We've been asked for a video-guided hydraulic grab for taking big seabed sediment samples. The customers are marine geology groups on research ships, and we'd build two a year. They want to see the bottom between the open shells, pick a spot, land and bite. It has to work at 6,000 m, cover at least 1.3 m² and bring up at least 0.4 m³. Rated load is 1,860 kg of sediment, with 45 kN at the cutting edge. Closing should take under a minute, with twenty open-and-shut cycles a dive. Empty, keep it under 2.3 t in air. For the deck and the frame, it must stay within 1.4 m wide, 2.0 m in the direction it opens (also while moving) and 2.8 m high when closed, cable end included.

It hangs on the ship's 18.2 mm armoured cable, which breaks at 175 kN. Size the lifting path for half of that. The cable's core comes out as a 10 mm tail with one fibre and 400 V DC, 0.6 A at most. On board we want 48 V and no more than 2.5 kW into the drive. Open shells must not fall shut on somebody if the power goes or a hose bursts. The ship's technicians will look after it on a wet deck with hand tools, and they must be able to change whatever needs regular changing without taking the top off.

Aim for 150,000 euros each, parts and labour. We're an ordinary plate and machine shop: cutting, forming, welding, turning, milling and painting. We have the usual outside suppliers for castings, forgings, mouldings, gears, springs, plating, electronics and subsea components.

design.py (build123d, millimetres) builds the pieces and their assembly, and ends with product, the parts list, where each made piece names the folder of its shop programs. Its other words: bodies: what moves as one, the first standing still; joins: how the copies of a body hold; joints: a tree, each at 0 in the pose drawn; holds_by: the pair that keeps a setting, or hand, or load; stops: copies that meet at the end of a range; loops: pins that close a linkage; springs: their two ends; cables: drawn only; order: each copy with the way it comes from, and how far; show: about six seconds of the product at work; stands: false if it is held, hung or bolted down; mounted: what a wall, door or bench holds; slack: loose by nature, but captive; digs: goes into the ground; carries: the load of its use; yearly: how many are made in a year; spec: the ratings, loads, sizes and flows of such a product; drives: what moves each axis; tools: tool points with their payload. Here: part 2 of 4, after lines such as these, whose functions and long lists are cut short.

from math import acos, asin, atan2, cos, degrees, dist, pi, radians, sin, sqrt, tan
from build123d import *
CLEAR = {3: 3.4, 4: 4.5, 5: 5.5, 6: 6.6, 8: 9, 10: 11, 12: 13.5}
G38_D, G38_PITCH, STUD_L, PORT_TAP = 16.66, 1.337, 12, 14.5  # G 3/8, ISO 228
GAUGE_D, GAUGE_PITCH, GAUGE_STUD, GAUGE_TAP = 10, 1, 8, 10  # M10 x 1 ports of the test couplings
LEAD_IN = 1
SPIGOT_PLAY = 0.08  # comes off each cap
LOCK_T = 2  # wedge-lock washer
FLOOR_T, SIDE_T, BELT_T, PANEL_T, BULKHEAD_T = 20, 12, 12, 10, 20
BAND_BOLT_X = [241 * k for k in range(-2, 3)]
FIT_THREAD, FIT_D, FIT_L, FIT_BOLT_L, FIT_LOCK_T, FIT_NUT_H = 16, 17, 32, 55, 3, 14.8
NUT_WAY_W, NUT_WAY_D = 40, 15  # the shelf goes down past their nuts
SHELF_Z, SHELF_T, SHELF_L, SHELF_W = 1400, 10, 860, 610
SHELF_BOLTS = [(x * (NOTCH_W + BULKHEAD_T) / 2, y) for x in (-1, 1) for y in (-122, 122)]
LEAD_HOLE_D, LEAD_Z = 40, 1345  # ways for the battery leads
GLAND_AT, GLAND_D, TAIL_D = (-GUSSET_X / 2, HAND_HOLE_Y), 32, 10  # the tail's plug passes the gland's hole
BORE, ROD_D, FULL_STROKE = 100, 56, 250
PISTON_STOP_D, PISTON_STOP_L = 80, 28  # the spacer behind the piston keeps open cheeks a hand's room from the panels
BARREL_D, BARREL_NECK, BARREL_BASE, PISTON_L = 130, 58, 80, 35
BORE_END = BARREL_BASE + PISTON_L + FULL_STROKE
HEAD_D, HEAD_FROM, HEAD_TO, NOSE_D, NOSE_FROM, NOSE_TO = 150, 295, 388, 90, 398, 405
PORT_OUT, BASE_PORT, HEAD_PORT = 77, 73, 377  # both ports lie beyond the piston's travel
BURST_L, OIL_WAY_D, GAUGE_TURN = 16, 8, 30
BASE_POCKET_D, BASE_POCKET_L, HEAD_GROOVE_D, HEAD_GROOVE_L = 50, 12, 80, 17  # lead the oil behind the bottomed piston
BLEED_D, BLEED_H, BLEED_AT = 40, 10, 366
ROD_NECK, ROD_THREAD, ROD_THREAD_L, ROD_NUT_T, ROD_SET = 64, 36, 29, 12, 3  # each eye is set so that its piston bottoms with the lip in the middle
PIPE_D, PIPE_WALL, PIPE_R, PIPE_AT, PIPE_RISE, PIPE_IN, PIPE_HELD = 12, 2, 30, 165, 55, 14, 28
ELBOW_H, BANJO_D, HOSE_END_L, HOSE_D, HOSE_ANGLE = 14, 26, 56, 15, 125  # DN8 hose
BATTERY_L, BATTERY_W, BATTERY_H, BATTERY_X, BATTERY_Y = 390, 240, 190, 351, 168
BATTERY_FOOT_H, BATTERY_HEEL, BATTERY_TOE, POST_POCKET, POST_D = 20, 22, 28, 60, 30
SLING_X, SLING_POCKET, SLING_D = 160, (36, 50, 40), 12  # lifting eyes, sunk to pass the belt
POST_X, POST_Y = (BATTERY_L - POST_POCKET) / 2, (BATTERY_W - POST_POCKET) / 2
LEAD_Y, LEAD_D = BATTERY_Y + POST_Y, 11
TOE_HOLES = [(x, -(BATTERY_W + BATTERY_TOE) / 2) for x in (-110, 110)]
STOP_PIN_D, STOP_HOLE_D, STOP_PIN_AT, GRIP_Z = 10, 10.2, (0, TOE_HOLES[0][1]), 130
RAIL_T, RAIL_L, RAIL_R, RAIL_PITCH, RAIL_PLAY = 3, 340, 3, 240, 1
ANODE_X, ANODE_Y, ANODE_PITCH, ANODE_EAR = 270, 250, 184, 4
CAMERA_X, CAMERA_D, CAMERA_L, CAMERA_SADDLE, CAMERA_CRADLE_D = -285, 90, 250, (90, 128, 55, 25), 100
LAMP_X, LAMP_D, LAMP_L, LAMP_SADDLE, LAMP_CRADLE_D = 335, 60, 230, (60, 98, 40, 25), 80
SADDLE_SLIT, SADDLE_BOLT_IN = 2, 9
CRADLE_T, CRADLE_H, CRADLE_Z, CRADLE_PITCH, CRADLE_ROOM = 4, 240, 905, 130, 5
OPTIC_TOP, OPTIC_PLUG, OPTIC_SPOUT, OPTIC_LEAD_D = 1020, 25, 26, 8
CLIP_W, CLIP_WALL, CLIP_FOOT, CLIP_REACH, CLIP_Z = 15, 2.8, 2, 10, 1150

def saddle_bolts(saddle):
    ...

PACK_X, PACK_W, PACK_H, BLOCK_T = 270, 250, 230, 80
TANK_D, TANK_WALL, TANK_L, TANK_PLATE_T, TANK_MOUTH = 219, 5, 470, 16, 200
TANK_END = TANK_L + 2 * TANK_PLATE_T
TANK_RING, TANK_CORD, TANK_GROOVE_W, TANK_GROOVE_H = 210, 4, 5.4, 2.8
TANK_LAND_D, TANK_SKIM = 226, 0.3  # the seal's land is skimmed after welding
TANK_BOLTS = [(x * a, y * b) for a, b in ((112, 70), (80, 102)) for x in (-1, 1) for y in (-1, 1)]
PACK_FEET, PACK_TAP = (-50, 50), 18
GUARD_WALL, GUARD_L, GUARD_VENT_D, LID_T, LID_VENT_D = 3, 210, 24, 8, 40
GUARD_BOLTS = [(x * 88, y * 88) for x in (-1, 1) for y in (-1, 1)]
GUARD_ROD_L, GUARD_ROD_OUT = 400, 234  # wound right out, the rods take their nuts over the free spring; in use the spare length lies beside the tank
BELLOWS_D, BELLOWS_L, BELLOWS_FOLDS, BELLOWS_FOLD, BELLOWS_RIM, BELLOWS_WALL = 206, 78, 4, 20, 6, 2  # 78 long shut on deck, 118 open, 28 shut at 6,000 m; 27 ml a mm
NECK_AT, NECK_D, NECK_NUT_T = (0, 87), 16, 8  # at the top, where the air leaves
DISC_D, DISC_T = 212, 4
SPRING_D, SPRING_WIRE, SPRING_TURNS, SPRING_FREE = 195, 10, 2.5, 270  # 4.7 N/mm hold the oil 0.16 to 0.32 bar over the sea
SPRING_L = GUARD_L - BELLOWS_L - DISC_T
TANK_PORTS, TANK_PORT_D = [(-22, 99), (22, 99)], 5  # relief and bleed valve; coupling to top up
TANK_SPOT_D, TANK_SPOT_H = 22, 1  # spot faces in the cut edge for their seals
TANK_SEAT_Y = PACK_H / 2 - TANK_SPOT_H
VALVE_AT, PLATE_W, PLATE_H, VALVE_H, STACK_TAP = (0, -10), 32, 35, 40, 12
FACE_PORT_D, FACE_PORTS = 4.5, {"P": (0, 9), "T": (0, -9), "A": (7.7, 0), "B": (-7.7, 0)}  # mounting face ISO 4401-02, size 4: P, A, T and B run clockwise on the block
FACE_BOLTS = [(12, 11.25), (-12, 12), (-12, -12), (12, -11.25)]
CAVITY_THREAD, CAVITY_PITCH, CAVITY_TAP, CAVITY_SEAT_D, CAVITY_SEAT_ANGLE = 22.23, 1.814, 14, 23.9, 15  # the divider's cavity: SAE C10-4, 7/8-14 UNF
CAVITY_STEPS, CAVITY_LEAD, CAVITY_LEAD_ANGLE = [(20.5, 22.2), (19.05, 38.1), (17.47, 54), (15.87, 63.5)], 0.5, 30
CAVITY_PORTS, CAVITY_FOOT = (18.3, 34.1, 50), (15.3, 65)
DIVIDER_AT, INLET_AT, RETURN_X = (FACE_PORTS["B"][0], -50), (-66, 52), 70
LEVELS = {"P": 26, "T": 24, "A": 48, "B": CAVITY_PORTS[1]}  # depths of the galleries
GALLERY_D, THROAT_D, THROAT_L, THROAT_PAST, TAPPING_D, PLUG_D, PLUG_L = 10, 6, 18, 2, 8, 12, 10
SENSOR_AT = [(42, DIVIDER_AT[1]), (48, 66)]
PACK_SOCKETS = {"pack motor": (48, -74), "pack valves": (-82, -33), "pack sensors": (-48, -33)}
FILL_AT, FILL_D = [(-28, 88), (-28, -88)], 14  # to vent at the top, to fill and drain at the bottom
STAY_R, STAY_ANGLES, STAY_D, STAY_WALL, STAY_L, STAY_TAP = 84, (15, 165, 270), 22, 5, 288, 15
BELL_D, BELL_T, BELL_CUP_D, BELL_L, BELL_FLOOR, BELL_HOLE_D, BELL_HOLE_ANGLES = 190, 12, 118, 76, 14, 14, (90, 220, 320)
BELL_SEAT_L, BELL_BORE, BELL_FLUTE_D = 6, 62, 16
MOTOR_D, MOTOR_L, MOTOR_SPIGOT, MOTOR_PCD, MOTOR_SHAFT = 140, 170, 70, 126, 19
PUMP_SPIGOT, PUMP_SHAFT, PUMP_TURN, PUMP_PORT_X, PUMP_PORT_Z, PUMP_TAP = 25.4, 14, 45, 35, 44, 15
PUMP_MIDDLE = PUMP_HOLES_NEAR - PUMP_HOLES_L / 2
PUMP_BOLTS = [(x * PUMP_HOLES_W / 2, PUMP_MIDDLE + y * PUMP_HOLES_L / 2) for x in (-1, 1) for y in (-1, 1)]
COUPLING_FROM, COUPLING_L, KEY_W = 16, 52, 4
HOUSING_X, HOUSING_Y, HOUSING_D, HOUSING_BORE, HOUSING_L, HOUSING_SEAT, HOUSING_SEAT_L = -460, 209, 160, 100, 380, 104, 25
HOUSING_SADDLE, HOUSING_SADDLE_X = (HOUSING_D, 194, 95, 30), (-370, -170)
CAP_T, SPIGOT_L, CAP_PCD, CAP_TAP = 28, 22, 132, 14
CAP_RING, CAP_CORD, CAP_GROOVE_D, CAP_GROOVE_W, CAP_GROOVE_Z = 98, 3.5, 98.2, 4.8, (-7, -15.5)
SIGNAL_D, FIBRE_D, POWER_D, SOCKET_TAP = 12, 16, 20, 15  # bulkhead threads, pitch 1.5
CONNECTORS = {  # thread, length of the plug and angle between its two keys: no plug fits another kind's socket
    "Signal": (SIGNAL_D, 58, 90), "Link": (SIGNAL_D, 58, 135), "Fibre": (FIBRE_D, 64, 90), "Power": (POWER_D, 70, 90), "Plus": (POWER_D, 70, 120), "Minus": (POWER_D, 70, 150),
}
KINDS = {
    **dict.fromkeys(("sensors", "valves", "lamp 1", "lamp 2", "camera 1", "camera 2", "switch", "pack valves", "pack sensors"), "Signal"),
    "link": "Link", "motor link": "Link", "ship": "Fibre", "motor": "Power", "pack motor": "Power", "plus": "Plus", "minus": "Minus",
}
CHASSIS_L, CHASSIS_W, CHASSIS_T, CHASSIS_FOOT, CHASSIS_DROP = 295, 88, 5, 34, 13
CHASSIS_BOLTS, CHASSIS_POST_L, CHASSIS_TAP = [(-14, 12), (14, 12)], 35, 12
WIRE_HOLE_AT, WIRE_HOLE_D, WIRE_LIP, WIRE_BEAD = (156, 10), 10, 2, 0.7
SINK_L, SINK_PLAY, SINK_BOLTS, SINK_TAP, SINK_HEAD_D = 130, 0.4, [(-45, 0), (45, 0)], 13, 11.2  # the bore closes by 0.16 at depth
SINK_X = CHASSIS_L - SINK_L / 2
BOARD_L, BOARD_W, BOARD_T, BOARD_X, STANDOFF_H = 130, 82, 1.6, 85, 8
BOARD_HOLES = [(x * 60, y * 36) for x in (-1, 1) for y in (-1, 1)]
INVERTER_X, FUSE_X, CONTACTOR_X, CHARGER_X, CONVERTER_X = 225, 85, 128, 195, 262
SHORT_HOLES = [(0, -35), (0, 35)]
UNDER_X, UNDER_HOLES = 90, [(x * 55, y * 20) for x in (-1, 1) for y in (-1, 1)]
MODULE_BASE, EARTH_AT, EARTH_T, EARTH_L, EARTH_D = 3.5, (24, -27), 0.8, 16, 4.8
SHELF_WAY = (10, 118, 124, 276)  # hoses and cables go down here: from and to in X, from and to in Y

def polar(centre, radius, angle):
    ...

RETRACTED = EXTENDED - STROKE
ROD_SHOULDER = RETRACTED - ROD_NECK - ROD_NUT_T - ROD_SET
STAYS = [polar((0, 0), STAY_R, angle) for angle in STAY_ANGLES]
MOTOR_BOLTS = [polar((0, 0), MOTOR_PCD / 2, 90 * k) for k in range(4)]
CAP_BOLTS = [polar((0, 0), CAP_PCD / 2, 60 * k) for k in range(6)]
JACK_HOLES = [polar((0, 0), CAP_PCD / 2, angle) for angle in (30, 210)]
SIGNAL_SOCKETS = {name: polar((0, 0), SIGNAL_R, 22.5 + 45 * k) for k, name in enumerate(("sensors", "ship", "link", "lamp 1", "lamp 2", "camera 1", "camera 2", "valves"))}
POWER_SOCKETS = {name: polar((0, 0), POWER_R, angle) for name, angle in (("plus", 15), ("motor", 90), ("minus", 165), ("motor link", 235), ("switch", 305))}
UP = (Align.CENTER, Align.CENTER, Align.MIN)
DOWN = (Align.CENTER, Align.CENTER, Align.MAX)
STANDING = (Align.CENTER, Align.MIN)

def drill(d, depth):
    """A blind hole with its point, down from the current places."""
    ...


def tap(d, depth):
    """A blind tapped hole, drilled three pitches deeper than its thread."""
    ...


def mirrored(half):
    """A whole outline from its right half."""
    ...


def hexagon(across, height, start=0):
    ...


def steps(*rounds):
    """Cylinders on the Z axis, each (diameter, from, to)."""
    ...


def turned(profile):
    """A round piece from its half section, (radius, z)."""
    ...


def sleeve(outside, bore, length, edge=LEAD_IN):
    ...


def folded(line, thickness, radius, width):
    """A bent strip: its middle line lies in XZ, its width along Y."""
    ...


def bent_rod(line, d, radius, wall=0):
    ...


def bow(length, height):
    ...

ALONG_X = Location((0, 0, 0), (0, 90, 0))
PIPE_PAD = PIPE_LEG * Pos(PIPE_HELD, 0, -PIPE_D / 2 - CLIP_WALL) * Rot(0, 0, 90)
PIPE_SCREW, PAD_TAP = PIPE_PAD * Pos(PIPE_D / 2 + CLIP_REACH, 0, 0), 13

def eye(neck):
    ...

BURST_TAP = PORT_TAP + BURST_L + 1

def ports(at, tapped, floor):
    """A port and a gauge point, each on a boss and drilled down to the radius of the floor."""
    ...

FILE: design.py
def make_cylinder_barrel():
    r = BARREL_D / 2
    with BuildPart() as barrel:
        with Locations(ALONG_X):
            add(turned([(0, BARREL_NECK), (r - 20, BARREL_NECK), (r, BARREL_NECK + 20), (r, HEAD_FROM), (r - 8, HEAD_FROM), (r - 8, BORE_END), (0, BORE_END)]))
        add(eye(BARREL_NECK))
        ports(BASE_PORT, PORT_TAP, BASE_POCKET_D / 4)
        with Locations(Pos(BARREL_BASE, 0, 0) * ALONG_X):
            Cylinder(BORE / 2, BORE_END - BARREL_BASE, align=UP, mode=Mode.SUBTRACT)
            Cylinder(BASE_POCKET_D / 2, BASE_POCKET_L, align=DOWN, mode=Mode.SUBTRACT)
        with Locations(PIPE_PAD * Pos(CLIP_W / 2, 0, 0)):  # pad for the pipe's clip
            Box(PIPE_D + 2 * CLIP_REACH, CLIP_W + 2, PIPE_PAD.position.Z - BORE / 2 - 2, align=DOWN)
        with Locations(PIPE_SCREW):
            Cylinder(6 / 2, PAD_TAP, align=DOWN, mode=Mode.SUBTRACT)
    return barrel.part


def make_cylinder_head():
    """Holds guide rings, rod seal and mud scraper."""
    r, seat = HEAD_D / 2, BARREL_D / 2 - 8
    with BuildPart() as head:
        with Locations(ALONG_X):
            add(turned([(0, HEAD_FROM), (r - 4, HEAD_FROM), (r, HEAD_FROM + 4), (r, HEAD_TO), (seat + 3, NOSE_FROM), (NOSE_D / 2, NOSE_FROM), (NOSE_D / 2, NOSE_TO - 4), (NOSE_D / 2 - 4, NOSE_TO), (0, NOSE_TO)]))
        ports(HEAD_PORT, BURST_TAP, HEAD_GROOVE_D / 2 - 2)
        with Locations(Pos(BORE_END, 0, 0) * ALONG_X):
            Cylinder(seat, BORE_END - HEAD_FROM, align=DOWN, mode=Mode.SUBTRACT)
            Hole(ROD_D / 2 + 0.05)
        with BuildSketch(Plane.YZ.offset(BORE_END)):
            Circle((HEAD_GROOVE_D + OIL_WAY_D) / 2)
            Circle((HEAD_GROOVE_D - OIL_WAY_D) / 2, mode=Mode.SUBTRACT)
        extrude(amount=HEAD_GROOVE_L, mode=Mode.SUBTRACT)
        with Locations(Location((BLEED_AT, r, 0), (-90, 0, 0))):  # pocket of the bleed cap
            Cylinder(BLEED_D / 2, BLEED_H, align=DOWN, mode=Mode.SUBTRACT)
    return head.part


def make_bleed_cap():
    return sleeve(BLEED_D, 0, BLEED_H)


def make_piston_rod():
    piston = BARREL_BASE + PISTON_STOP_L
    with BuildPart() as rod:
        with Locations(ALONG_X):
            steps((PISTON_STOP_D, BARREL_BASE, piston), (BORE - 0.1, piston, piston + PISTON_L), (ROD_D, BARREL_BASE, ROD_SHOULDER), (ROD_THREAD, ROD_SHOULDER, RETRACTED - ROD_NECK + ROD_THREAD_L))
    return rod.part


def make_rod_eye():
    with BuildPart() as rod_eye:
        add(eye(-ROD_NECK))
        with Locations(Pos(-ROD_NECK, 0, 0) * ALONG_X):
            Cylinder(ROD_THREAD / 2, ROD_THREAD_L + ROD_SET, align=UP, mode=Mode.SUBTRACT)
    return rod_eye.part


def make_rod_nut():
    return nut(ROD_THREAD, 50, ROD_NUT_T)


def make_burst_valve():
    """It sits under the fitting in the rod side's port, and shuts when hose or pipe lets go."""
    with BuildPart() as valve:
        steps((G38_D, -BURST_L, 0))
        Hole(5 / 2)
        with BuildSketch():
            RegularPolygon(8 / 2, 6, major_radius=False)
        extrude(amount=-4, mode=Mode.SUBTRACT)
    return valve.part


def make_test_coupling():
    """With its cap on. It takes a gauge, or a hand pump that moves the shells without power."""
    with BuildPart() as coupling:
        hexagon(17, 8)
        steps((GAUGE_D, -GAUGE_STUD, 0), (12, 8, 16), (17, 16, 34))
        chamfer(coupling.edges().group_by(Axis.Z)[-1], LEAD_IN)
    return coupling.part


RING_STUD = 26


def make_lashing_ring():
    with BuildPart() as ring:
        steps((12, -RING_STUD, 0), (46, 0, 4), (30, 4, 20))
        hexagon(19, 8, 20)
        with Locations((0, -30, 12)):
            Torus(25, 5.5)
    return ring.part


def make_ring_nut():
    return nut(12, 18, 10.8, 14.4)


def nut(d, across, height, collar=0):
    """The collar holds a nylon insert."""
    with BuildPart() as piece:
        hexagon(across, height)
        if collar:
            steps((across - 1, height, collar))
        Hole(d / 2)
    return piece.part


# Hydraulic fittings, bought


TUBE_END_L = 28


def make_tube_elbow():
    with BuildPart() as fitting:
        steps((G38_D, -STUD_L, 0), (22, 0, ELBOW_H + 11))
        with Locations(Pos(0, 0, ELBOW_H) * ALONG_X):
            steps((15, 0, TUBE_END_L), (21, PIPE_IN, TUBE_END_L))
            with Locations((0, 0, PIPE_IN)):
                Cylinder(PIPE_D / 2, TUBE_END_L, align=UP, mode=Mode.SUBTRACT)
            Cylinder(OIL_WAY_D / 2, TUBE_END_L, align=UP, mode=Mode.SUBTRACT)
        with Locations((0, 0, ELBOW_H + 4.5)):
            Cylinder(4.5, ELBOW_H + 20, align=DOWN, mode=Mode.SUBTRACT)
    return fitting.part


def make_hose_elbow():
    """A banjo: it lies still on its port while its bolt is screwed in."""
    with BuildPart() as banjo:
        steps((BANJO_D, 0, 2 * ELBOW_H))
        with Locations(Pos(0, 0, ELBOW_H) * ALONG_X):
            steps((15, 0, HOSE_END_L), (20, HOSE_END_L - 30, HOSE_END_L))
            with Locations((0, 0, HOSE_END_L - 1)):
                Cylinder(HOSE_D / 2, 1, align=UP, mode=Mode.SUBTRACT)
            Cylinder(OIL_WAY_D / 2, HOSE_END_L, align=UP, mode=Mode.SUBTRACT)
        Hole(G38_D / 2 + 0.05)
        with Locations((0, 0, ELBOW_H)):
            Cylinder(BANJO_D / 2 - 2.5, ELBOW_H, mode=Mode.SUBTRACT)
    return banjo.part


def make_banjo_bolt():
    with BuildPart() as bolt:
        hexagon(22, 8)
        steps((G38_D, -2 * ELBOW_H - STUD_L, 0))
        with Locations((0, 0, OIL_WAY_D / 2 - ELBOW_H)):
            Cylinder(OIL_WAY_D / 2, 2 * ELBOW_H + STUD_L, align=DOWN, mode=Mode.SUBTRACT)
        with Locations(Pos(0, 0, -ELBOW_H) * ALONG_X):
            Hole(6 / 2)
    return bolt.part


PIPE_LINE = [(HEAD_PORT - PIPE_IN - PIPE_AT, 0, 0), (0, 0, 0), (*polar((0, 0), PIPE_RISE, HOSE_ANGLE), 0)]


def make_return_pipe():
    return bent_rod(PIPE_LINE, PIPE_D, PIPE_R, PIPE_WALL)


UNION_L = 48


def make_pipe_union():
    with BuildPart() as union:
        hexagon(22, 16, -PIPE_IN)
        steps((15, 0, UNION_L), (20, 18, UNION_L))
        Cylinder(PIPE_D / 2, PIPE_IN, align=DOWN, mode=Mode.SUBTRACT)
        Hole(4)
    return union.part


# What holds and guards cables and pipes, bought


def loop_clip(d):
    """It lies on z = 0, and what it holds runs along Y."""
    r, screw = d / 2 + CLIP_WALL, d / 2 + CLIP_REACH
    with BuildPart() as clip:
        with BuildSketch(Plane.XZ):
            Rectangle(screw + CLIP_W / 2, CLIP_FOOT, align=(Align.MIN, Align.MIN))
            with Locations((0, r)):
                Circle(r)
                Circle(d / 2, mode=Mode.SUBTRACT)
        extrude(amount=CLIP_W / 2, both=True)
        with Locations((screw, 0)):
            Hole(CLEAR[6] / 2)
    return clip.part


def make_lead_clip():
    return loop_clip(OPTIC_LEAD_D)


def make_pipe_clip():
    return loop_clip(PIPE_D)


BEAD, BRIM, TRIM_T = 1.5, 4, 2


def make_grommet():
    with BuildPart() as grommet:
        steps((LEAD_HOLE_D + 2 * BEAD, -TRIM_T, 0), (LEAD_HOLE_D, 0, BULKHEAD_T), (LEAD_HOLE_D + 2 * BRIM, BULKHEAD_T, BULKHEAD_T + TRIM_T))
        Hole(LEAD_D / 2)
    return grommet.part


WAY_L, WAY_W, WAY_R = SHELF_WAY[1] - SHELF_WAY[0], SHELF_WAY[3] - SHELF_WAY[2], 12
WAYS = [(SHELF_WAY[0] + WAY_L / 2, y * (SHELF_WAY[2] + WAY_W / 2)) for y in (-1, 1)]


def make_edge_trim():
    with BuildPart() as trim:
        for out, start, height in ((BEAD, -TRIM_T, TRIM_T), (0, 0, SHELF_T), (BRIM, SHELF_T, TRIM_T)):
            with BuildSketch(Plane.XY.offset(start)):
                RectangleRounded(WAY_L + 2 * out, WAY_W + 2 * out, WAY_R + out)
                RectangleRounded(WAY_L - 2 * TRIM_T, WAY_W - 2 * TRIM_T, WAY_R - TRIM_T, mode=Mode.SUBTRACT)
            extrude(amount=height)
    return trim.part


GLAND_THREAD, GLAND_NUT_T = 18, 6


def make_tail_gland():
    with BuildPart() as gland:
        hexagon(36, 7)
        steps((GLAND_D, -GLAND_THREAD, 0), (34, 7, 30))
        fillet(gland.edges().group_by(Axis.Z)[-1], 6)
        Hole(TAIL_D / 2)
    return gland.part


def make_gland_nut():
    return nut(GLAND_D, 41, GLAND_NUT_T)


SWITCH_THREAD, SWITCH_L = 22, 60


def make_main_switch():
    """It sits in the middle slot of the left side plate"""
    with BuildPart() as switch:
        steps((52, 0, 8), (GLAND_D, -SWITCH_THREAD, 0), (GLAND_D - 3, -SWITCH_L, -SWITCH_THREAD), (30, 8, 14))
        with Locations((0, 0, 14)):
            Box(10, 48, 18, align=UP)
        with Locations(Pos(0, -17, 23) * ALONG_X):  # for a padlock
            Hole(7 / 2)
    return switch.part


# Batteries and anodes. A battery slides in from the bay panel's side: its heel goes under the rail, and two screws hold its toe. A pin keeps it in while they are out.


def make_battery():
    with BuildPart() as battery:
        Box(BATTERY_L, BATTERY_W, BATTERY_H, align=UP)
        fillet(battery.edges().filter_by(Axis.Z), 15)
        chamfer(battery.edges().group_by(Axis.Z)[-1], 5)
        with BuildSketch(Plane.YZ) as foot:
            with Locations((-BATTERY_W / 2 - BATTERY_TOE, 0)):
                Rectangle(BATTERY_TOE + BATTERY_W + BATTERY_HEEL, BATTERY_FOOT_H, align=(Align.MIN, Align.MIN))
            chamfer(foot.vertices().group_by(Axis.X)[-1], 3)
        extrude(amount=RAIL_L / 2, both=True)
        with Locations(*TOE_HOLES):
            Hole(CLEAR[10] / 2)
        with Locations(STOP_PIN_AT):
            Hole(STOP_PIN_D / 2 + 1)
        with Locations(Location((0, -BATTERY_W / 2, GRIP_Z), (90, 0, 90))):  # handle over a finger pocket
            Box(70, 110, 15, align=DOWN, mode=Mode.SUBTRACT)
            add(bent_rod(bow(130, 22), 14, 15))
        with Locations((0, -POST_Y, BATTERY_H - POST_POCKET)), GridLocations(2 * POST_X, 0, 2, 1):  # the connectors stand in pockets
            Box(POST_POCKET, POST_POCKET, POST_POCKET, align=UP, mode=Mode.SUBTRACT)
            Cylinder(POST_D / 2, POST_POCKET, align=UP)
        with Locations((0, 0, BATTERY_H)), GridLocations(POST_X, 0, 2, 1):  # diaphragm and gas valve
            Cone(45, 32, 14, align=UP)
        with Locations((0, 0, BATTERY_H)), GridLocations(2 * SLING_X, 0, 2, 1):  # a bar across each pocket takes the hoist's hook
            Box(*SLING_POCKET, align=DOWN, mode=Mode.SUBTRACT)
            with Locations((0, 0, -SLING_D)):
                Cylinder(SLING_D / 2, SLING_POCKET[1] + 4, rotation=(90, 0, 0))
    return battery.part


def make_battery_pin():
    """Detent pin with its pull ring; its ball snaps out under the floor."""
    grip, ball, out = BATTERY_FOOT_H + FLOOR_T, 4, 0.7
    with BuildPart() as detent:
        steps((STOP_PIN_D, -grip - 9.5, 13), (14, 0, 3))
        chamfer(detent.edges().group_by(Axis.Z)[0], 1.5)
        with Locations((STOP_PIN_D / 2 + out - ball / 2, 0, -grip - ball / 2)):
            Sphere(ball / 2)
        with Locations(Location((0, 0, 21), (90, 0, 0))):
            Torus(11.5, 1)
    return detent.part


RAIL_X, RAIL_Z = BATTERY_Y - BATTERY_W / 2 - BATTERY_HEEL - RAIL_PLAY - RAIL_T / 2, BATTERY_FOOT_H + RAIL_PLAY + RAIL_T / 2
RAIL_LINE = mirrored([(BATTERY_Y - BATTERY_W / 2 - 2 * RAIL_PLAY, RAIL_Z), (RAIL_X, RAIL_Z), (RAIL_X, RAIL_T / 2)])


def make_battery_rail():
    with BuildPart() as rail:
        add(folded(RAIL_LINE, RAIL_T, RAIL_R, RAIL_L))
        with GridLocations(0, RAIL_PITCH, 1, 2):
            Hole(CLEAR[10] / 2)
    return rail.part


def make_anode():
    """Its ears lie on bare steel."""
    with BuildPart() as anode:
        with BuildSketch():
            RectangleRounded(150, 70, 20)
        extrude(amount=32, taper=12)
        Box(ANODE_PITCH + 28, 30, ANODE_EAR, align=UP)
        with GridLocations(ANODE_PITCH, 0, 2, 1):
            Hole(CLEAR[10] / 2)
    return anode.part


# Cameras and lamps

CRADLE_R = 5


def cradle_line(saddle, depth):
    side = saddle[1] / 2 + CRADLE_ROOM + CRADLE_T / 2
    return mirrored([(side, depth), (side, CRADLE_T / 2)])


def cradle_bolts(saddle):
    return [(x, k * CRADLE_PITCH / 2) for x in saddle_bolts(saddle) for k in (-1, 1)]


def cradle(saddle, depth):
    with BuildPart() as channel:
        add(folded(cradle_line(saddle, depth), CRADLE_T, CRADLE_R, CRADLE_H))
        with Locations(*cradle_bolts(saddle)):
            Hole(CLEAR[8] / 2)
    return channel.part


def make_camera_cradle():
    return cradle(CAMERA_SADDLE, CAMERA_CRADLE_D)


def make_lamp_cradle():
    return cradle(LAMP_SADDLE, LAMP_CRADLE_D)


def slit_saddle(saddle):
    """One screw holds it down, the other also draws the slit shut; 3 N m keeps the acetal under 15 MPa."""
    bore, width, height, thickness = saddle
    with BuildPart() as collar:
        with BuildSketch(Plane.XZ):
            Rectangle(width, 2 * height, align=STANDING)
            with Locations((0, height)):
                Circle(bore / 2, mode=Mode.SUBTRACT)
                Rectangle(width, SADDLE_SLIT, align=(Align.MIN, Align.CENTER), mode=Mode.SUBTRACT)
        extrude(amount=thickness / 2, both=True)
        with Locations(*[(x, 0) for x in saddle_bolts(saddle)]):
            Hole(CLEAR[8] / 2)
    return collar.part


def make_camera_saddle():
    return slit_saddle(CAMERA_SADDLE)


def make_lamp_saddle():
    return slit_saddle(LAMP_SADDLE)


def make_housing_saddle():
    return slit_saddle(HOUSING_SADDLE)


def optic(d, length):
    """It hangs from its plug and looks down through a flat port."""
    with BuildPart() as unit:
        steps((d, -length, 0), (d + 12, -length, 24 - length), (24, 0, OPTIC_PLUG + 10))
        with Locations((0, 0, -length)):
            Cone(d / 2 - 4, d / 2 - 10, 6, align=UP, mode=Mode.SUBTRACT)
        with Locations(Pos(0, 0, OPTIC_PLUG) * ALONG_X):
            steps((16, 0, OPTIC_SPOUT))
    return unit.part


def make_colour_camera():
    return optic(CAMERA_D, CAMERA_L)


def make_mono_camera():
    return optic(CAMERA_D, CAMERA_L)


def make_lamp():
    return optic(LAMP_D, LAMP_L)


# Shelf

PACK_BOLTS = [(x, y) for x in (PACK_X + BLOCK_T / 2, PACK_X - TANK_END + TANK_PLATE_T / 2) for y in PACK_FEET]
SADDLE_BOLTS = [(x, y + out) for x in HOUSING_SADDLE_X for y in (-HOUSING_Y, HOUSING_Y) for out in saddle_bolts(HOUSING_SADDLE)]


def make_shelf():
    with BuildPart() as shelf:
        with BuildSketch():
            RectangleRounded(SHELF_L, SHELF_W, 30)
            with Locations(*WAYS):
                RectangleRounded(WAY_L, WAY_W, WAY_R, mode=Mode.SUBTRACT)
            with Locations(*[(x, k * SHELF_W / 2) for x in BAND_BOLT_X[1:-1] for k in (-1, 1)]):
                RectangleRounded(NUT_WAY_W, 2 * NUT_WAY_D, 8, mode=Mode.SUBTRACT)
            with Locations(*SHELF_BOLTS):
                Circle(CLEAR[10] / 2, mode=Mode.SUBTRACT)
        extrude(amount=SHELF_T)
        with Locations(*PACK_BOLTS):
            Hole(CLEAR[8] / 2)
        with Locations(*SADDLE_BOLTS):
            Hole(8 / 2)
    return shelf.part


# Power pack. Three valves are stacked on the block. Oil goes from the pump past the relief valve to the 4/3 valve, then through the double counterbalance valve:
# to close, through the flow divider to the two B ports; to open, straight to the two A ports.
# At rest the counterbalance valve holds the shells. It lets oil into the cylinders on the way down, and lets off what swells past 190 bar on the way up.

RIGHT, LEFT, TOP, BOTTOM = (1, 0, 0), (-1, 0, 0), (0, 1, 0), (0, -1, 0)
DROPS = {name: (VALVE_AT[0] + x, VALVE_AT[1] + y) for name, (x, y) in FACE_PORTS.items()}
STACK_BOLTS = [(VALVE_AT[0] + x, VALVE_AT[1] + y) for x, y in FACE_BOLTS]


def gallery(way, goal, level, narrow_from=None):
    """Drilled from the side that faces this way to the goal: its mouth, the way, its depth at full size, and its whole depth. It is narrower near a valve."""
    reach, wide = (round((abs(way[0]) * PACK_W + abs(way[1]) * PACK_H) / 2 - way[0] * x - way[1] * y, 1) for x, y in (goal, narrow_from or goal))
    mouth_at = (round(goal[0] + way[0] * reach, 1), round(goal[1] + way[1] * reach, 1), -level)
    return (mouth_at, way, round(wide - THROAT_L), round(reach + THROAT_PAST)) if narrow_from else (mouth_at, way, reach, reach)


GALLERIES = [
    gallery(RIGHT, DIVIDER_AT, CAVITY_PORTS[0], DIVIDER_AT),  # B, near cylinder
    gallery(RIGHT, VALVE_AT, LEVELS["A"]),  # A, near cylinder
    gallery(LEFT, DIVIDER_AT, CAVITY_PORTS[2], DIVIDER_AT),  # B, far cylinder
    gallery(LEFT, VALVE_AT, LEVELS["A"]),  # A, far cylinder
    gallery(LEFT, (DROPS["P"][0], INLET_AT[1]), LEVELS["P"]),  # from the inlet
    gallery(TOP, DROPS["P"], LEVELS["P"], DROPS["P"]),
    gallery(RIGHT, DROPS["T"], LEVELS["T"], DROPS["T"]),
    gallery(BOTTOM, DROPS["B"], LEVELS["B"], DIVIDER_AT),  # from the valves to the divider
    gallery(TOP, (SENSOR_AT[1][0], VALVE_AT[1]), LEVELS["A"]),  # to the A sensor
]
PORT_MOUTHS = [(at, way) for at, way, *_ in GALLERIES[:4]]
TAPPINGS = [
    *[(at, FACE_PORT_D, LEVELS[name]) for name, at in DROPS.items()], (INLET_AT, TAPPING_D, LEVELS["P"]), ((RETURN_X, DROPS["T"][1]), TAPPING_D, LEVELS["T"]),
    (SENSOR_AT[0], TAPPING_D, CAVITY_PORTS[0]), (SENSOR_AT[1], TAPPING_D, LEVELS["A"]),
]
CAVITY_SEAT_L = (CAVITY_SEAT_D - CAVITY_THREAD) / 2 / tan(radians(CAVITY_SEAT_ANGLE))
CAVITY_LANDS = [(d, top) for (_, top), (d, _) in zip(CAVITY_STEPS, CAVITY_STEPS[1:])]  # each sealing bore, and the depth where it begins


def socket_holes(sockets):
    return [(at, CONNECTORS[KINDS[name]][0]) for name, at in sockets.items()]


BLOCK_THROUGHS = [*socket_holes(PACK_SOCKETS), *[(at, FILL_D) for at in FILL_AT]]
SENSOR_D, SENSOR_STUD, SENSOR_TAP = 12, 8, 10.5


def threaded_mouth(d, pitch, depth):
    """The tapped mouth of a longer, narrower hole."""
    Cylinder(d / 2, depth, align=DOWN, mode=Mode.SUBTRACT)
    drill(round(d - pitch, 1), depth + 2 * pitch)


def make_valve_block():
    with BuildPart() as block:
        Box(PACK_W, PACK_H, BLOCK_T, align=DOWN)
        with BuildSketch():
            Circle((TANK_RING + TANK_CORD + TANK_GROOVE_W) / 2)
            Circle((TANK_RING + TANK_CORD - TANK_GROOVE_W) / 2, mode=Mode.SUBTRACT)
        extrude(amount=-TANK_GROOVE_H, mode=Mode.SUBTRACT)
        with Locations(DIVIDER_AT):
            drill(*CAVITY_FOOT)
            for d, depth in [(CAVITY_THREAD, CAVITY_TAP), *CAVITY_STEPS]:
                Cylinder(d / 2, depth, align=DOWN, mode=Mode.SUBTRACT)
            Cone(CAVITY_THREAD / 2, CAVITY_SEAT_D / 2, CAVITY_SEAT_L, align=DOWN, mode=Mode.SUBTRACT)
            for d, top in CAVITY_LANDS:  # lead-ins for the cartridge's rings
                with Locations((0, 0, -top)):
                    Cone(d / 2, d / 2 + CAVITY_LEAD, CAVITY_LEAD / tan(radians(CAVITY_LEAD_ANGLE)), align=DOWN, mode=Mode.SUBTRACT)
        for at, way, wide, depth in GALLERIES:
            with Locations(Location(Plane(at, z_dir=way))):
                drill(GALLERY_D, wide)
                if depth > wide:
                    drill(THROAT_D, depth)
                threaded_mouth(*((G38_D, G38_PITCH, PORT_TAP) if (at, way) in PORT_MOUTHS else (PLUG_D, 1.5, PLUG_L + 2)))
        for at, d, depth in TAPPINGS:
            with Locations(at):
                drill(d, depth)
        with Locations(*STACK_BOLTS):
            tap(5, STACK_TAP)
        with Locations(INLET_AT):
            threaded_mouth(G38_D, G38_PITCH, PORT_TAP)
        with Locations(*SENSOR_AT):
            threaded_mouth(SENSOR_D, 1.5, SENSOR_TAP)
        with Locations(*TANK_BOLTS):
            Hole(CLEAR[8] / 2)
        with Locations(*STAYS):
            tap(10, STAY_TAP)
        with Locations(*[Location((x, -PACK_H / 2, -BLOCK_T / 2), (90, 0, 0)) for x in PACK_FEET]):
            tap(8, PACK_TAP)
        for at, d in BLOCK_THROUGHS:
            with Locations((*at, -BLOCK_T)):
                Hole((d - 1.5) / 2)
                Cylinder(d / 2, SOCKET_TAP, align=UP, mode=Mode.SUBTRACT)
    return block.part


def socket_plug(d, length, key, collar=0):
    with BuildPart() as plug:
        steps((d, -length, 0), *[(d + 5, 0, collar)] * bool(collar))
        with BuildSketch(Plane.XY.offset(collar)):
            RegularPolygon(key / 2, 6, major_radius=False)
        extrude(amount=-length / 2, mode=Mode.SUBTRACT)
    return plug.part


def make_gallery_plug():
    return socket_plug(PLUG_D, PLUG_L, 6)


def make_fill_plug():
    return socket_plug(FILL_D, 12, 6, 3)


def valve_body(length, width, height, port_depth, *rounds):
    """Its face has captive O-rings; cartridges or coils lie along X, each (diameter, from, to)."""
    with BuildPart() as body:
        Box(length, width, height, align=UP)
        with Locations(Pos(0, 0, height / 2) * ALONG_X):
            steps(*rounds)
        with Locations(*FACE_BOLTS):
            Hole(CLEAR[5] / 2)
        with Locations(*FACE_PORTS.values()):
            Cylinder(FACE_PORT_D / 2, port_depth, align=UP, mode=Mode.SUBTRACT)
    return body.part


COIL_D = 36


def make_solenoid_valve():
    return valve_body(48, COIL_D, VALVE_H, VALVE_H / 4, (16, -87, 87), (COIL_D - 1, -80, -26), (COIL_D - 1, 26, 80))


def make_counterbalance_valve():
    return valve_body(70, PLATE_W, PLATE_H, PLATE_H, (20, -72, 72), (8, -86, 86))


def make_relief_valve():
    return valve_body(60, PLATE_W, PLATE_H, PLATE_H, (20, 0, 70), (8, 0, 84))


def make_flow_divider():
    """An O-ring on each land parts its ports, and one under its hexagon seals the mouth."""
    with BuildPart() as valve:
        hexagon(25.4, 10)
        steps((CAVITY_THREAD, 3 - CAVITY_TAP, 0))
        Cone(CAVITY_THREAD / 2, CAVITY_SEAT_D / 2, CAVITY_SEAT_L, align=DOWN)
        for d, top in CAVITY_LANDS:
            steps((d - 3, -top - 2, 0), (d - 0.1, -top - 8, -top - 2), (d, -top - 6.5, -top - 3.5))
    return valve.part


SENSOR_H = 60


def make_pressure_sensor():
    with BuildPart() as sensor:
        hexagon(19, 10)
        steps((SENSOR_D, -SENSOR_STUD, 0), (18, 10, SENSOR_H))
    return sensor.part


STAY_ROD_L = 330


def make_stay_rod():
    with BuildPart() as rod:
        steps((10, -STAY_ROD_L, 0))
    return rod.part


def make_stay():
    return sleeve(STAY_D, STAY_D - 2 * STAY_WALL, STAY_L, 0)


def make_stay_nut():
    return nut(10, 16, 8.4, 11.4)


def beside_pump(x, y):
    """A point of the pump, as it lies on the bell housing."""
    return polar(polar((0, 0), x, PUMP_TURN), y, PUMP_TURN + 90)


BELL_PUMP_BOLTS = [beside_pump(*at) for at in PUMP_BOLTS]
BELL_HOLES = [polar((0, 0), STAY_R, angle) for angle in BELL_HOLE_ANGLES]
BELL_WINDOW_D = 20

def make_bell_housing():
    with BuildPart() as bell:
        steps((BELL_D, -BELL_T, 0), (BELL_CUP_D, -BELL_L, -BELL_T))
        Cylinder(MOTOR_SPIGOT / 2, BELL_SEAT_L, align=DOWN, mode=Mode.SUBTRACT)
        Cylinder(BELL_BORE / 2, BELL_L - BELL_FLOOR, align=DOWN, mode=Mode.SUBTRACT)
        Hole(PUMP_SPIGOT / 2)
        chamfer(bell.edges().group_by(Axis.Z)[0] + bell.edges().group_by(Axis.Z)[-1], LEAD_IN)
        for spots, d in ((STAYS, CLEAR[10]), (MOTOR_BOLTS, CLEAR[8]), (BELL_HOLES, BELL_HOLE_D)):
            with Locations(*spots):
                Hole(d / 2)
        with Locations(*[(*at, -BELL_T) for at in MOTOR_BOLTS]):  # room for the motor's screws and their key
            Cylinder(BELL_FLUTE_D / 2, BELL_L - BELL_T, align=DOWN, mode=Mode.SUBTRACT)
        with Locations(*[Location((x, y, -BELL_L), (180, 0, 0)) for x, y in BELL_PUMP_BOLTS]):
            tap(6, PUMP_TAP)
        with Locations(Plane.XZ), Locations((0, -BELL_L / 2)):  # lets the oil in and the air out
            Hole(BELL_WINDOW_D / 2)
    return bell.part


PUMP_FLANGE_T, PUMP_L = 12, 76
TAPER_L, MOTOR_NOSE = 22, 32


def make_pump_body():
    with BuildPart() as pump:
        with BuildSketch():
            with Locations((0, PUMP_MIDDLE)):
                RectangleRounded(2 * PUMP_PORT_X, 88, 8)
            with Locations(*PUMP_BOLTS):
                Circle(CLEAR[6] / 2, mode=Mode.SUBTRACT)
        extrude(amount=-PUMP_FLANGE_T)
        with BuildSketch(), Locations((0, PUMP_MIDDLE)):
            RectangleRounded(2 * PUMP_PORT_X, 60, 8)
        extrude(amount=-PUMP_L)
        steps((PUMP_SPIGOT - 0.05, 0, 5))  # 25.35 spigot
        with Locations((0, 0, 5)):
            Cylinder(PUMP_SHAFT / 2 + 0.03, PUMP_L - 5, align=DOWN, mode=Mode.SUBTRACT)
        with Locations((0, 0, -PUMP_PORT_Z)):
            Cylinder(14.05, 12.1, mode=Mode.SUBTRACT)
        with Locations(*[Location((k * PUMP_PORT_X, PUMP_MIDDLE, -PUMP_PORT_Z), (0, k * 90, 0)) for k in (-1, 1)]):
            Cylinder(G38_D / 2, PORT_TAP, align=DOWN, mode=Mode.SUBTRACT)
            Cylinder(4, PUMP_PORT_X, align=DOWN, mode=Mode.SUBTRACT)
    return pump.part


def taper_end():
    """1:8 taper with its key."""
    with BuildPart() as end:
        Cone(PUMP_SHAFT / 2, (PUMP_SHAFT - TAPER_L / 8) / 2, TAPER_L, align=UP)
        Box(PUMP_SHAFT / 2 + 1.5, KEY_W, TAPER_L - 6, align=(Align.MIN, Align.CENTER, Align.MIN))
    return Pos(0, 0, COUPLING_FROM) * end.part


def keyed_end():
    with BuildPart() as end:
        Cylinder(MOTOR_SHAFT / 2, MOTOR_NOSE, align=DOWN)
        with Locations((0, 0, -6)):  # DIN 6885 key, 6 wide
            Box(MOTOR_SHAFT / 2 + 2.5, 6, MOTOR_NOSE - 10, align=(Align.MIN, Align.CENTER, Align.MAX))
    return end.part


def make_pump_shaft():
    with BuildPart() as shaft:
        steps((PUMP_SHAFT, 12 - PUMP_L, COUPLING_FROM), (28, -PUMP_PORT_Z - 6, 6 - PUMP_PORT_Z))
        add(taper_end())
    return shaft.part


def make_coupling():
    with BuildPart() as coupling:
        steps((55, COUPLING_FROM, COUPLING_FROM + COUPLING_L))
        add(taper_end(), mode=Mode.SUBTRACT)
        with Locations((0, 0, BELL_L)):
            add(keyed_end(), mode=Mode.SUBTRACT)
    return coupling.part


def make_strainer():
    with BuildPart() as strainer:
        hexagon(24, 8)
        steps((G38_D, -12, 0), (40, 8, 52))
        with Locations((0, 0, 48)):
            Cylinder(5, 60, align=DOWN, mode=Mode.SUBTRACT)
        with Locations(Plane.XZ, Plane.YZ), Locations((0, 22), (0, 38)):
            Hole(4)
    return strainer.part


MOTOR_LEAD_Z = 40


def make_motor_stator():
    with BuildPart() as stator:
        steps((MOTOR_D, 0, MOTOR_L), (MOTOR_SPIGOT - 0.05, -4, 0))
        chamfer(stator.edges().group_by(Axis.Z)[-1], 6)
        with Locations((0, 0, 26)):
            Cylinder(37, MOTOR_L - 52, align=UP, mode=Mode.SUBTRACT)
        with Locations((0, 0, MOTOR_L - 8)):
            Cylinder(MOTOR_SHAFT / 2 + 0.03, MOTOR_L, align=DOWN, mode=Mode.SUBTRACT)
        with Locations(*MOTOR_BOLTS):
            Cylinder(8 / 2, 16, align=UP, mode=Mode.SUBTRACT)
        with Locations(Rot(0, 0, BELL_HOLE_ANGLES[2]) * Pos(STAY_R - 8, 0, MOTOR_LEAD_Z)):  # terminal block
            Box(30, 30, 30, align=UP)
    return stator.part


def make_motor_rotor():
    with BuildPart() as rotor:
        steps((MOTOR_SHAFT, 0, MOTOR_L - 10), (72, 26.1, MOTOR_L - 26.1))
        add(keyed_end())
    return rotor.part


def o_ring(bore, cord):
    with BuildPart() as ring:
        Torus((bore + cord) / 2, cord / 2)
    return ring.part


def make_tank_ring():
    return o_ring(TANK_RING, TANK_CORD)


def make_tank_flange():
    with BuildPart() as flange:
        with BuildSketch():
            RectangleRounded(PACK_W, PACK_H, 10)
            Circle(TANK_MOUTH / 2, mode=Mode.SUBTRACT)
        extrude(amount=TANK_PLATE_T)
        Cylinder(TANK_LAND_D / 2, TANK_SKIM, align=UP, mode=Mode.SUBTRACT)
        with Locations(*TANK_BOLTS):
            Hole(8 / 2)
    return flange.part


def make_tank_tube():
    return sleeve(TANK_D, TANK_D - 2 * TANK_WALL, TANK_L, 0)


def tank_end_blank():
    with BuildPart() as blank:
        with BuildSketch():
            RectangleRounded(PACK_W, PACK_H, 10)
        extrude(amount=TANK_PLATE_T)
        with Locations(NECK_AT):
            Hole((NECK_D + 1) / 2)
    return blank.part


def make_tank_end():
    with BuildPart() as end:
        add(tank_end_blank())
        for x, y in TANK_PORTS:
            with Locations(Location((x, TANK_SEAT_Y, TANK_PLATE_T / 2), (-90, 0, 0))):
                Cylinder(TANK_SPOT_D / 2, TANK_SPOT_H, align=UP, mode=Mode.SUBTRACT)
                drill(TANK_PORT_D, TANK_SEAT_Y - y)
                threaded_mouth(GAUGE_D, GAUGE_PITCH, GAUGE_TAP)
            with Locations(Location((x, y, 0), (180, 0, 0))):
                drill(TANK_PORT_D, TANK_PLATE_T / 2)
        with Locations(*GUARD_BOLTS):
            Hole(8 / 2)
        with Locations(*[Location((x, -PACK_H / 2, TANK_PLATE_T / 2), (90, 0, 0)) for x in PACK_FEET]):
            tap(8, PACK_TAP)
    return end.part


def make_tank_valve():
    """It lets off oil or air above 0.5 bar, or while its button is pressed."""
    with BuildPart() as valve:
        hexagon(14, 10)
        steps((GAUGE_D, -GAUGE_STUD, 0), (13, 10, 26), (6, 26, 30))
    return valve.part


NECK_L = TANK_PLATE_T + NECK_NUT_T + 3


def make_bladder():
    """A bellows. Its nut draws its flat end tight round the neck's hole."""
    r, pitch = BELLOWS_D / 2, (BELLOWS_L - BELLOWS_RIM) / BELLOWS_FOLDS
    side = [at for k in range(BELLOWS_FOLDS + 1) for at in ((r, k * pitch), (r, k * pitch + BELLOWS_RIM), (r - BELLOWS_FOLD, (k + 0.5) * pitch + BELLOWS_RIM / 2))]
    with BuildPart() as bladder:
        with BuildSketch(Plane.XZ):
            Polygon(*mirrored(side[:-1]), align=None)
            offset(amount=-BELLOWS_WALL, mode=Mode.SUBTRACT)
            split(bisect_by=Plane.YZ)
        revolve(axis=Axis.Z)
        with Locations((*NECK_AT, BELLOWS_WALL)):
            Cylinder(NECK_D / 2, BELLOWS_WALL + NECK_L, align=DOWN)
            Cylinder(GALLERY_D / 2, BELLOWS_WALL + NECK_L, align=DOWN, mode=Mode.SUBTRACT)
    return bladder.part


def make_bladder_nut():
    return nut(NECK_D, 24, NECK_NUT_T)


def make_bladder_disc():
    return sleeve(DISC_D, 0, DISC_T, 0)


def make_bladder_spring():
    """The guard's bore guides it; its closed, ground ends lie on disc and lid."""
    r, closed = SPRING_D / 2, SPRING_WIRE + 0.5
    with BuildPart() as spring:
        with BuildLine() as coil:
            turns = [(k / 12, min(k / 12, 1) + max(k / 12 - SPRING_TURNS - 1, 0), min(max(k / 12 - 1, 0) / SPRING_TURNS, 1)) for k in range(round(12 * (SPRING_TURNS + 2)) + 1)]
            Spline(*[(*polar((0, 0), r, 360 * turn), dead * closed + live * (SPRING_L - 2 * closed)) for turn, dead, live in turns])
        with BuildSketch(Plane(coil.line @ 0, z_dir=coil.line % 0)):
            Circle(SPRING_WIRE / 2)
        sweep(path=coil.line)
        Cylinder(SPRING_D, SPRING_L, align=UP, mode=Mode.INTERSECT)
    return spring.part


GUARD_VENT_Z = BELLOWS_L + DISC_T / 2


def make_bladder_guard():
    """With shut shells and the right fill, the disc's edge stands in the middle of its vents; a vent in the deck lies over the top one."""
    with BuildPart() as guard:
        add(sleeve(TANK_D, TANK_D - 2 * GUARD_WALL, GUARD_L, 0))
        with Locations(Plane.XZ, Plane.YZ), Locations((0, GUARD_VENT_Z)):
            Hole(GUARD_VENT_D / 2)
    return guard.part


def make_guard_lid():
    with BuildPart() as lid:
        with BuildSketch():
            RectangleRounded(PACK_H, PACK_H, 30)
            with PolarLocations(45, 3, 90):
                Circle(LID_VENT_D / 2, mode=Mode.SUBTRACT)
            with Locations(*GUARD_BOLTS):
                Circle(CLEAR[8] / 2, mode=Mode.SUBTRACT)
        extrude(amount=LID_T)
    return lid.part


def make_guard_rod():
    with BuildPart() as rod:
        steps((8, -GUARD_ROD_L, 0))
    return rod.part


def make_guard_nut():
    return nut(8, 13, 6.8, 9.2)


# Pressure housings


def make_housing_tube():
    with BuildPart() as tube:
        add(sleeve(HOUSING_D, HOUSING_BORE, HOUSING_L, 0))
        with Locations((0, 0, HOUSING_L), Location((0, 0, 0), (0, 180, 0))):
            Cylinder(HOUSING_SEAT / 2, HOUSING_SEAT_L, align=DOWN, mode=Mode.SUBTRACT)
            Cone(HOUSING_SEAT / 2, HOUSING_SEAT / 2 + LEAD_IN, 2 * LEAD_IN, align=DOWN, mode=Mode.SUBTRACT)
            with Locations(*CAP_BOLTS):
                tap(6, CAP_TAP)
    return tube.part


def cap(holes, posts=()):
    """Two O-rings in a row seal it, and two M8 screws jack it out."""
    with BuildPart() as piece:
        steps((HOUSING_D, 0, CAP_T), (HOUSING_SEAT - SPIGOT_PLAY, -SPIGOT_L, 0))
        chamfer(piece.edges().group_by(Axis.Z)[0] + piece.edges().group_by(Axis.Z)[-1], LEAD_IN)
        for z in CAP_GROOVE_Z:
            with BuildSketch(Plane.XY.offset(z)):
                Circle(HOUSING_D / 2)
                Circle(CAP_GROOVE_D / 2, mode=Mode.SUBTRACT)
            extrude(amount=CAP_GROOVE_W / 2, both=True, mode=Mode.SUBTRACT)
        with Locations(*CAP_BOLTS):
            Hole(CLEAR[6] / 2)
        with Locations(*JACK_HOLES):
            Hole(8 / 2)
        for at, d in holes:
            with Locations((*at, CAP_T)):
                Hole((d - 1.5) / 2)
                Cylinder(d / 2, SOCKET_TAP, align=DOWN, mode=Mode.SUBTRACT)
        for x, y in posts:
            with Locations(Location((x, y, -SPIGOT_L), (180, 0, 0))):
                tap(6, CHASSIS_TAP)
    return piece.part


BLANK_CAP_HOLES, POWER_CAP_HOLES, SIGNAL_CAP_HOLES = [((0, 0), SIGNAL_D)], socket_holes(POWER_SOCKETS), socket_holes(SIGNAL_SOCKETS)


def make_blank_cap():
    return cap(BLANK_CAP_HOLES)


def make_power_cap():
    return cap(POWER_CAP_HOLES, CHASSIS_BOLTS)


def make_signal_cap():
    return cap(SIGNAL_CAP_HOLES, CHASSIS_BOLTS)


def make_vent_valve():
    """It lets off pressure from inside, and takes the vacuum pump that proves the seals before a dive."""
    with BuildPart() as valve:
        hexagon(19, 8)
        steps((SIGNAL_D, -12, 0), (17, 8, 20))
    return valve.part


def make_cap_ring():
    return o_ring(CAP_RING, CAP_CORD)


CHASSIS_R = 8
CHASSIS_LINE = [(CHASSIS_T / 2, CHASSIS_FOOT), (CHASSIS_T / 2, CHASSIS_T / 2), (CHASSIS_L, CHASSIS_T / 2)]
BAYS = [(BOARD_X, BOARD_HOLES), (INVERTER_X, BOARD_HOLES), (UNDER_X, UNDER_HOLES), *[(x, SHORT_HOLES) for x in (FUSE_X, CONTACTOR_X, CHARGER_X, CONVERTER_X)]]
CHASSIS_TAPS = [(at + x, y) for at, holes in BAYS for x, y in holes] + [EARTH_AT]
CHASSIS_SINKS = [(SINK_X + x, y) for x, y in SINK_BOLTS]


def make_chassis():
    """It stands on two posts on the cap that has the sockets, so it is wired in the open and the tube slides over it."""
    with BuildPart() as chassis:
        add(folded(CHASSIS_LINE, CHASSIS_T, CHASSIS_R, CHASSIS_W))
        with Locations(*CHASSIS_TAPS):
            Hole(3 / 2)
        with Locations(WIRE_HOLE_AT):
            Hole(WIRE_HOLE_D / 2)
        with Locations(*[(x, y, CHASSIS_T) for x, y in CHASSIS_SINKS]):
            CounterSinkHole(CLEAR[5] / 2, SINK_HEAD_D / 2, counter_sink_angle=90)
        with Locations(Plane.YZ), Locations(*[(y, z + CHASSIS_DROP) for y, z in CHASSIS_BOLTS]):
            Hole(CLEAR[6] / 2)
    return chassis.part


SINK_D = HOUSING_BORE - SINK_PLAY


def make_heat_sink():
    """It lies under the hot modules, on heat paste, and in the tube's bore: 0.6 K/W to the sea, which is 22 K for charger and converter."""
    with BuildPart() as sink:
        add(sleeve(SINK_D, 0, SINK_L))
        split(bisect_by=Plane.XZ.offset(CHASSIS_DROP))
        with Locations(*[Location((y, -CHASSIS_DROP, SINK_L / 2 + x), (-90, 0, 0)) for x, y in SINK_BOLTS]):
            tap(5, SINK_TAP)
    return sink.part


def spacer(d, across, height, stud):
    with BuildPart() as piece:
        hexagon(across, height)
        steps((d, -stud, 0))
        with Locations((0, 0, height)):
            Cylinder(d / 2, stud, align=DOWN, mode=Mode.SUBTRACT)
    return piece.part


def make_chassis_post():
    return spacer(6, 10, CHASSIS_POST_L, CHASSIS_TAP - 2)


def make_control_board():
    with BuildPart() as board:
        with BuildSketch():
            Rectangle(BOARD_L, BOARD_W)
            with Locations(*BOARD_HOLES):
                Circle(3.2 / 2, mode=Mode.SUBTRACT)
        extrude(amount=BOARD_T)
    return board.part


def module(holes, case):
    """A bought unit: its case on a base plate with screw holes."""
    length, width = (max(case[k], 2 * max(at[k] for at in holes) + 10) for k in (0, 1))
    with BuildPart() as unit:
        Box(length, width, MODULE_BASE, align=UP)
        Box(*case, align=UP)
        with Locations(*holes):
            Hole(CLEAR[3] / 2)
    return unit.part


INVERTER, CONTACTOR, MAIN_FUSE, CHARGER, MULTIPLEXER, CONVERTER = (124, 62, 36), (44, 44, 40), (30, 54, 18), (61, 58, 14), (100, 60, 22), (56, 58, 14)


def make_inverter():
    return module(BOARD_HOLES, INVERTER)


def make_contactor():
    return module(SHORT_HOLES, CONTACTOR)


def make_main_fuse():
    return module(SHORT_HOLES, MAIN_FUSE)


def make_charger():
    return module(SHORT_HOLES, CHARGER)


def make_multiplexer():
    return module(UNDER_HOLES, MULTIPLEXER)


def make_converter():
    return module(SHORT_HOLES, CONVERTER)


def make_chassis_grommet():
    with BuildPart() as grommet:
        steps((WIRE_HOLE_D + 2 * WIRE_BEAD, -WIRE_LIP, 0), (WIRE_HOLE_D, 0, CHASSIS_T), (WIRE_HOLE_D + 2 * WIRE_LIP, CHASSIS_T, CHASSIS_T + WIRE_LIP))
        Hole(4 / 2)
    return grommet.part


def make_earth_lug():
    with BuildPart() as lug:
        with BuildSketch():
            SlotCenterPoint((2, 0), (0, 0), 6.6)
            Circle(3.2 / 2, mode=Mode.SUBTRACT)
        extrude(amount=EARTH_T)
        with Locations(Pos(0, 0, EARTH_D / 2 + 0.1) * ALONG_X):
            steps((EARTH_D, 4.5, EARTH_L))
    return lug.part


def make_standoff():
    return spacer(3, 5.5, STANDOFF_H, 6)


# Wet connectors, bought: a bulkhead socket, and a keyed plug with a locking sleeve


def keys(d, angle):
    return [Rot(0, 0, turn) * Pos(d / 2, 0, 26) for turn in (0, angle)]


def bulkhead_socket(kind):
    d, _, angle = CONNECTORS[kind]
    with BuildPart() as socket:
        hexagon(d + 7 + (d == POWER_D) * 3, 8)
        steps((d, -12, 0), (d + 4, 8, 26))
        with Locations((0, 0, 26)):
            Cylinder(d / 2, 12, align=DOWN, mode=Mode.SUBTRACT)
        with Locations(*keys(d, angle)):
            Box(2, 2, 12, align=DOWN)
    return socket.part


def cable_plug(kind):
    d, length, angle = CONNECTORS[kind]
    with BuildPart() as plug:
        steps((d - 0.4, 15, 26))
        with Locations(*keys(d, angle)):
            Box(2.6, 2.6, 12, align=DOWN, mode=Mode.SUBTRACT)
        steps((d + 10, 26, 32))
        with Locations((0, 0, 12)):
            add(sleeve(d + 10, d + 4, 14, 0))
        with Locations((0, 0, 32)):
            Cone(d / 2 + 3, d / 2, length - 32, align=UP)
    return plug.part


def make_signal_socket():
    return bulkhead_socket("Signal")


def make_signal_plug():
    return cable_plug("Signal")


def make_link_socket():
    return bulkhead_socket("Link")


def make_link_plug():
    return cable_plug("Link")


def make_fibre_socket():
    return bulkhead_socket("Fibre")


def make_fibre_plug():
    return cable_plug("Fibre")


def make_power_socket():
    return bulkhead_socket("Power")


def make_power_plug():
    return cable_plug("Power")


def make_plus_socket():
    return bulkhead_socket("Plus")


def make_plus_plug():
    return cable_plug("Plus")


def make_minus_socket():
    return bulkhead_socket("Minus")


def make_minus_plug():
    return cable_plug("Minus")


# Standard parts, stainless A4. Hood bolts and the keepers' screws have wedge-lock washers; all others go in with thread locker.

WASHER_T = 1.6


def hex_bolt(d, length):
    across, height = {12: (18, 7.5), 16: (24, 10)}[d]
    with BuildPart() as bolt:
        hexagon(across, height)
        Cone(across / 2 + 1.73 * height, across / 2, height, align=UP, mode=Mode.INTERSECT)
        steps((d, -length, 0))
    return bolt.part


def cap_screw(d, length):
    head, key = {3: (5.5, 2.5), 5: (8.5, 4), 6: (10, 5), 8: (13, 6), 10: (16, 8)}[d]
    with BuildPart() as screw:
        steps((head, 0, d), (d, -length, 0))
        with BuildSketch(Plane.XY.offset(d)):
            RegularPolygon(key / 2, 6, major_radius=False)
        extrude(amount=-0.55 * d, mode=Mode.SUBTRACT)
    return screw.part


def make_saddle_washer():
    return sleeve(16, 8.4, WASHER_T, 0)


def make_bolt_lock():
    return sleeve(19.5, 13, LOCK_T, 0)


def make_hood_lock():
    return sleeve(25.4, FIT_D + 0.2, FIT_LOCK_T, 0)


def make_hood_nut():
    return nut(FIT_THREAD, 24, FIT_NUT_H)


def make_sink_screw():
    with BuildPart() as screw:
        add(turned([(0, -16), (5 / 2, -16), (5 / 2, 5 / 2 - SINK_HEAD_D / 2), (SINK_HEAD_D / 2, 0), (0, 0)]))
        with BuildSketch():
            RegularPolygon(3 / 2, 6, major_radius=False)
        extrude(amount=-2, mode=Mode.SUBTRACT)
    return screw.part


def make_keeper_lock():
    return sleeve(13.5, 8.7, LOCK_T, 0)


def make_grease_nipple():
    with BuildPart() as nipple:
        hexagon(11, 3)
        add(turned([(0, -5.5), (5, -5.5), (5, 0), (3, 0), (3, 3), (2.45, 4.4), (2.45, 5.8), (3.25, 6.8), (3.25, 7.9), (1.6, 10.5), (0, 10.5)]))
    return nipple.part


BOLTS = dict.fromkeys(("Panel bolt", "Hinge keeper bolt"), (12, 30))
SCREWS = {
    "Keeper screw": (8, 20), "Rail screw": (10, 20), "Battery screw": (10, 35), "Anode screw": (10, 20), "Shelf screw": (10, 25), "Pack screw": (8, 25), "Tank screw": (8, 90),
    "Motor screw": (8, 25), "Pump screw": (6, 25), "Cap screw": (6, 40), "Chassis screw": (6, 14), "Module screw": (3, 8), "Earth screw": (3, 6),
    "Board screw": (3, 6), "Camera screw": (8, 130), "Lamp screw": (8, 100), "Housing screw": (8, 200), "Clip screw": (6, 12), "Stack screw": (5, 120),
}


def make_panel_bolt():
    return hex_bolt(*BOLTS["Panel bolt"])


def make_hood_bolt():
    with BuildPart() as bolt:
        add(hex_bolt(FIT_THREAD, FIT_BOLT_L))
        steps((FIT_D, -FIT_L, 0))
    return bolt.part


def make_hinge_keeper_bolt():
    return hex_bolt(*BOLTS["Hinge keeper bolt"])


def make_keeper_screw():
    return cap_screw(*SCREWS["Keeper screw"])


def make_rail_screw():
    return cap_screw(*SCREWS["Rail screw"])


def make_battery_screw():
    return cap_screw(*SCREWS["Battery screw"])


def make_anode_screw():
    return cap_screw(*SCREWS["Anode screw"])


def make_shelf_screw():
    return cap_screw(*SCREWS["Shelf screw"])


def make_pack_screw():
    return cap_screw(*SCREWS["Pack screw"])


def make_tank_screw():
    return cap_screw(*SCREWS["Tank screw"])


def make_motor_screw():
    return cap_screw(*SCREWS["Motor screw"])


def make_pump_screw():
    return cap_screw(*SCREWS["Pump screw"])


def make_cap_screw():
    return cap_screw(*SCREWS["Cap screw"])


def make_chassis_screw():
    return cap_screw(*SCREWS["Chassis screw"])


def make_module_screw():
    return cap_screw(*SCREWS["Module screw"])


def make_earth_screw():
    return cap_screw(*SCREWS["Earth screw"])


def make_board_screw():
    return cap_screw(*SCREWS["Board screw"])


def make_camera_screw():
    return cap_screw(*SCREWS["Camera screw"])


def make_lamp_screw():
    return cap_screw(*SCREWS["Lamp screw"])


def make_housing_screw():
    return cap_screw(*SCREWS["Housing screw"])


def make_stack_screw():
    return cap_screw(*SCREWS["Stack screw"])


def make_clip_screw():
    return cap_screw(*SCREWS["Clip screw"])


# Places. What the near side has, the far side has half a turn round.

HALF_TURN = Rot(0, 0, 180)
OVER = Rot(0, 180, 0)


def both(*places):
    return [*places, *[HALF_TURN * place for place in places]]


def facing(y, z, x=0):
    """Upright on the near side, y from the middle, looking at the viewer."""
    return Location(Plane((x, -y, z), (1, 0, 0), (0, -1, 0)))


def leftward(x, y, z):
    """Upright on the near side, with its X pointing outward and its Z to the left."""
    return Location(Plane((x, -y, z), (0, -1, 0), (-1, 0, 0)))


def rightward(x, y, z):
    return Location(Plane((x, -y, z), (0, 1, 0), (1, 0, 0)))


def pair(x, thickness, y, z):
    """The right and the left copy of a plate whose outer faces are x from the middle."""
    return [leftward(x, y, z), leftward(thickness - x, y, z)]


def on(places, spots, z=0):
    return [place * Pos(x, y, z) for place in places for x, y in spots]
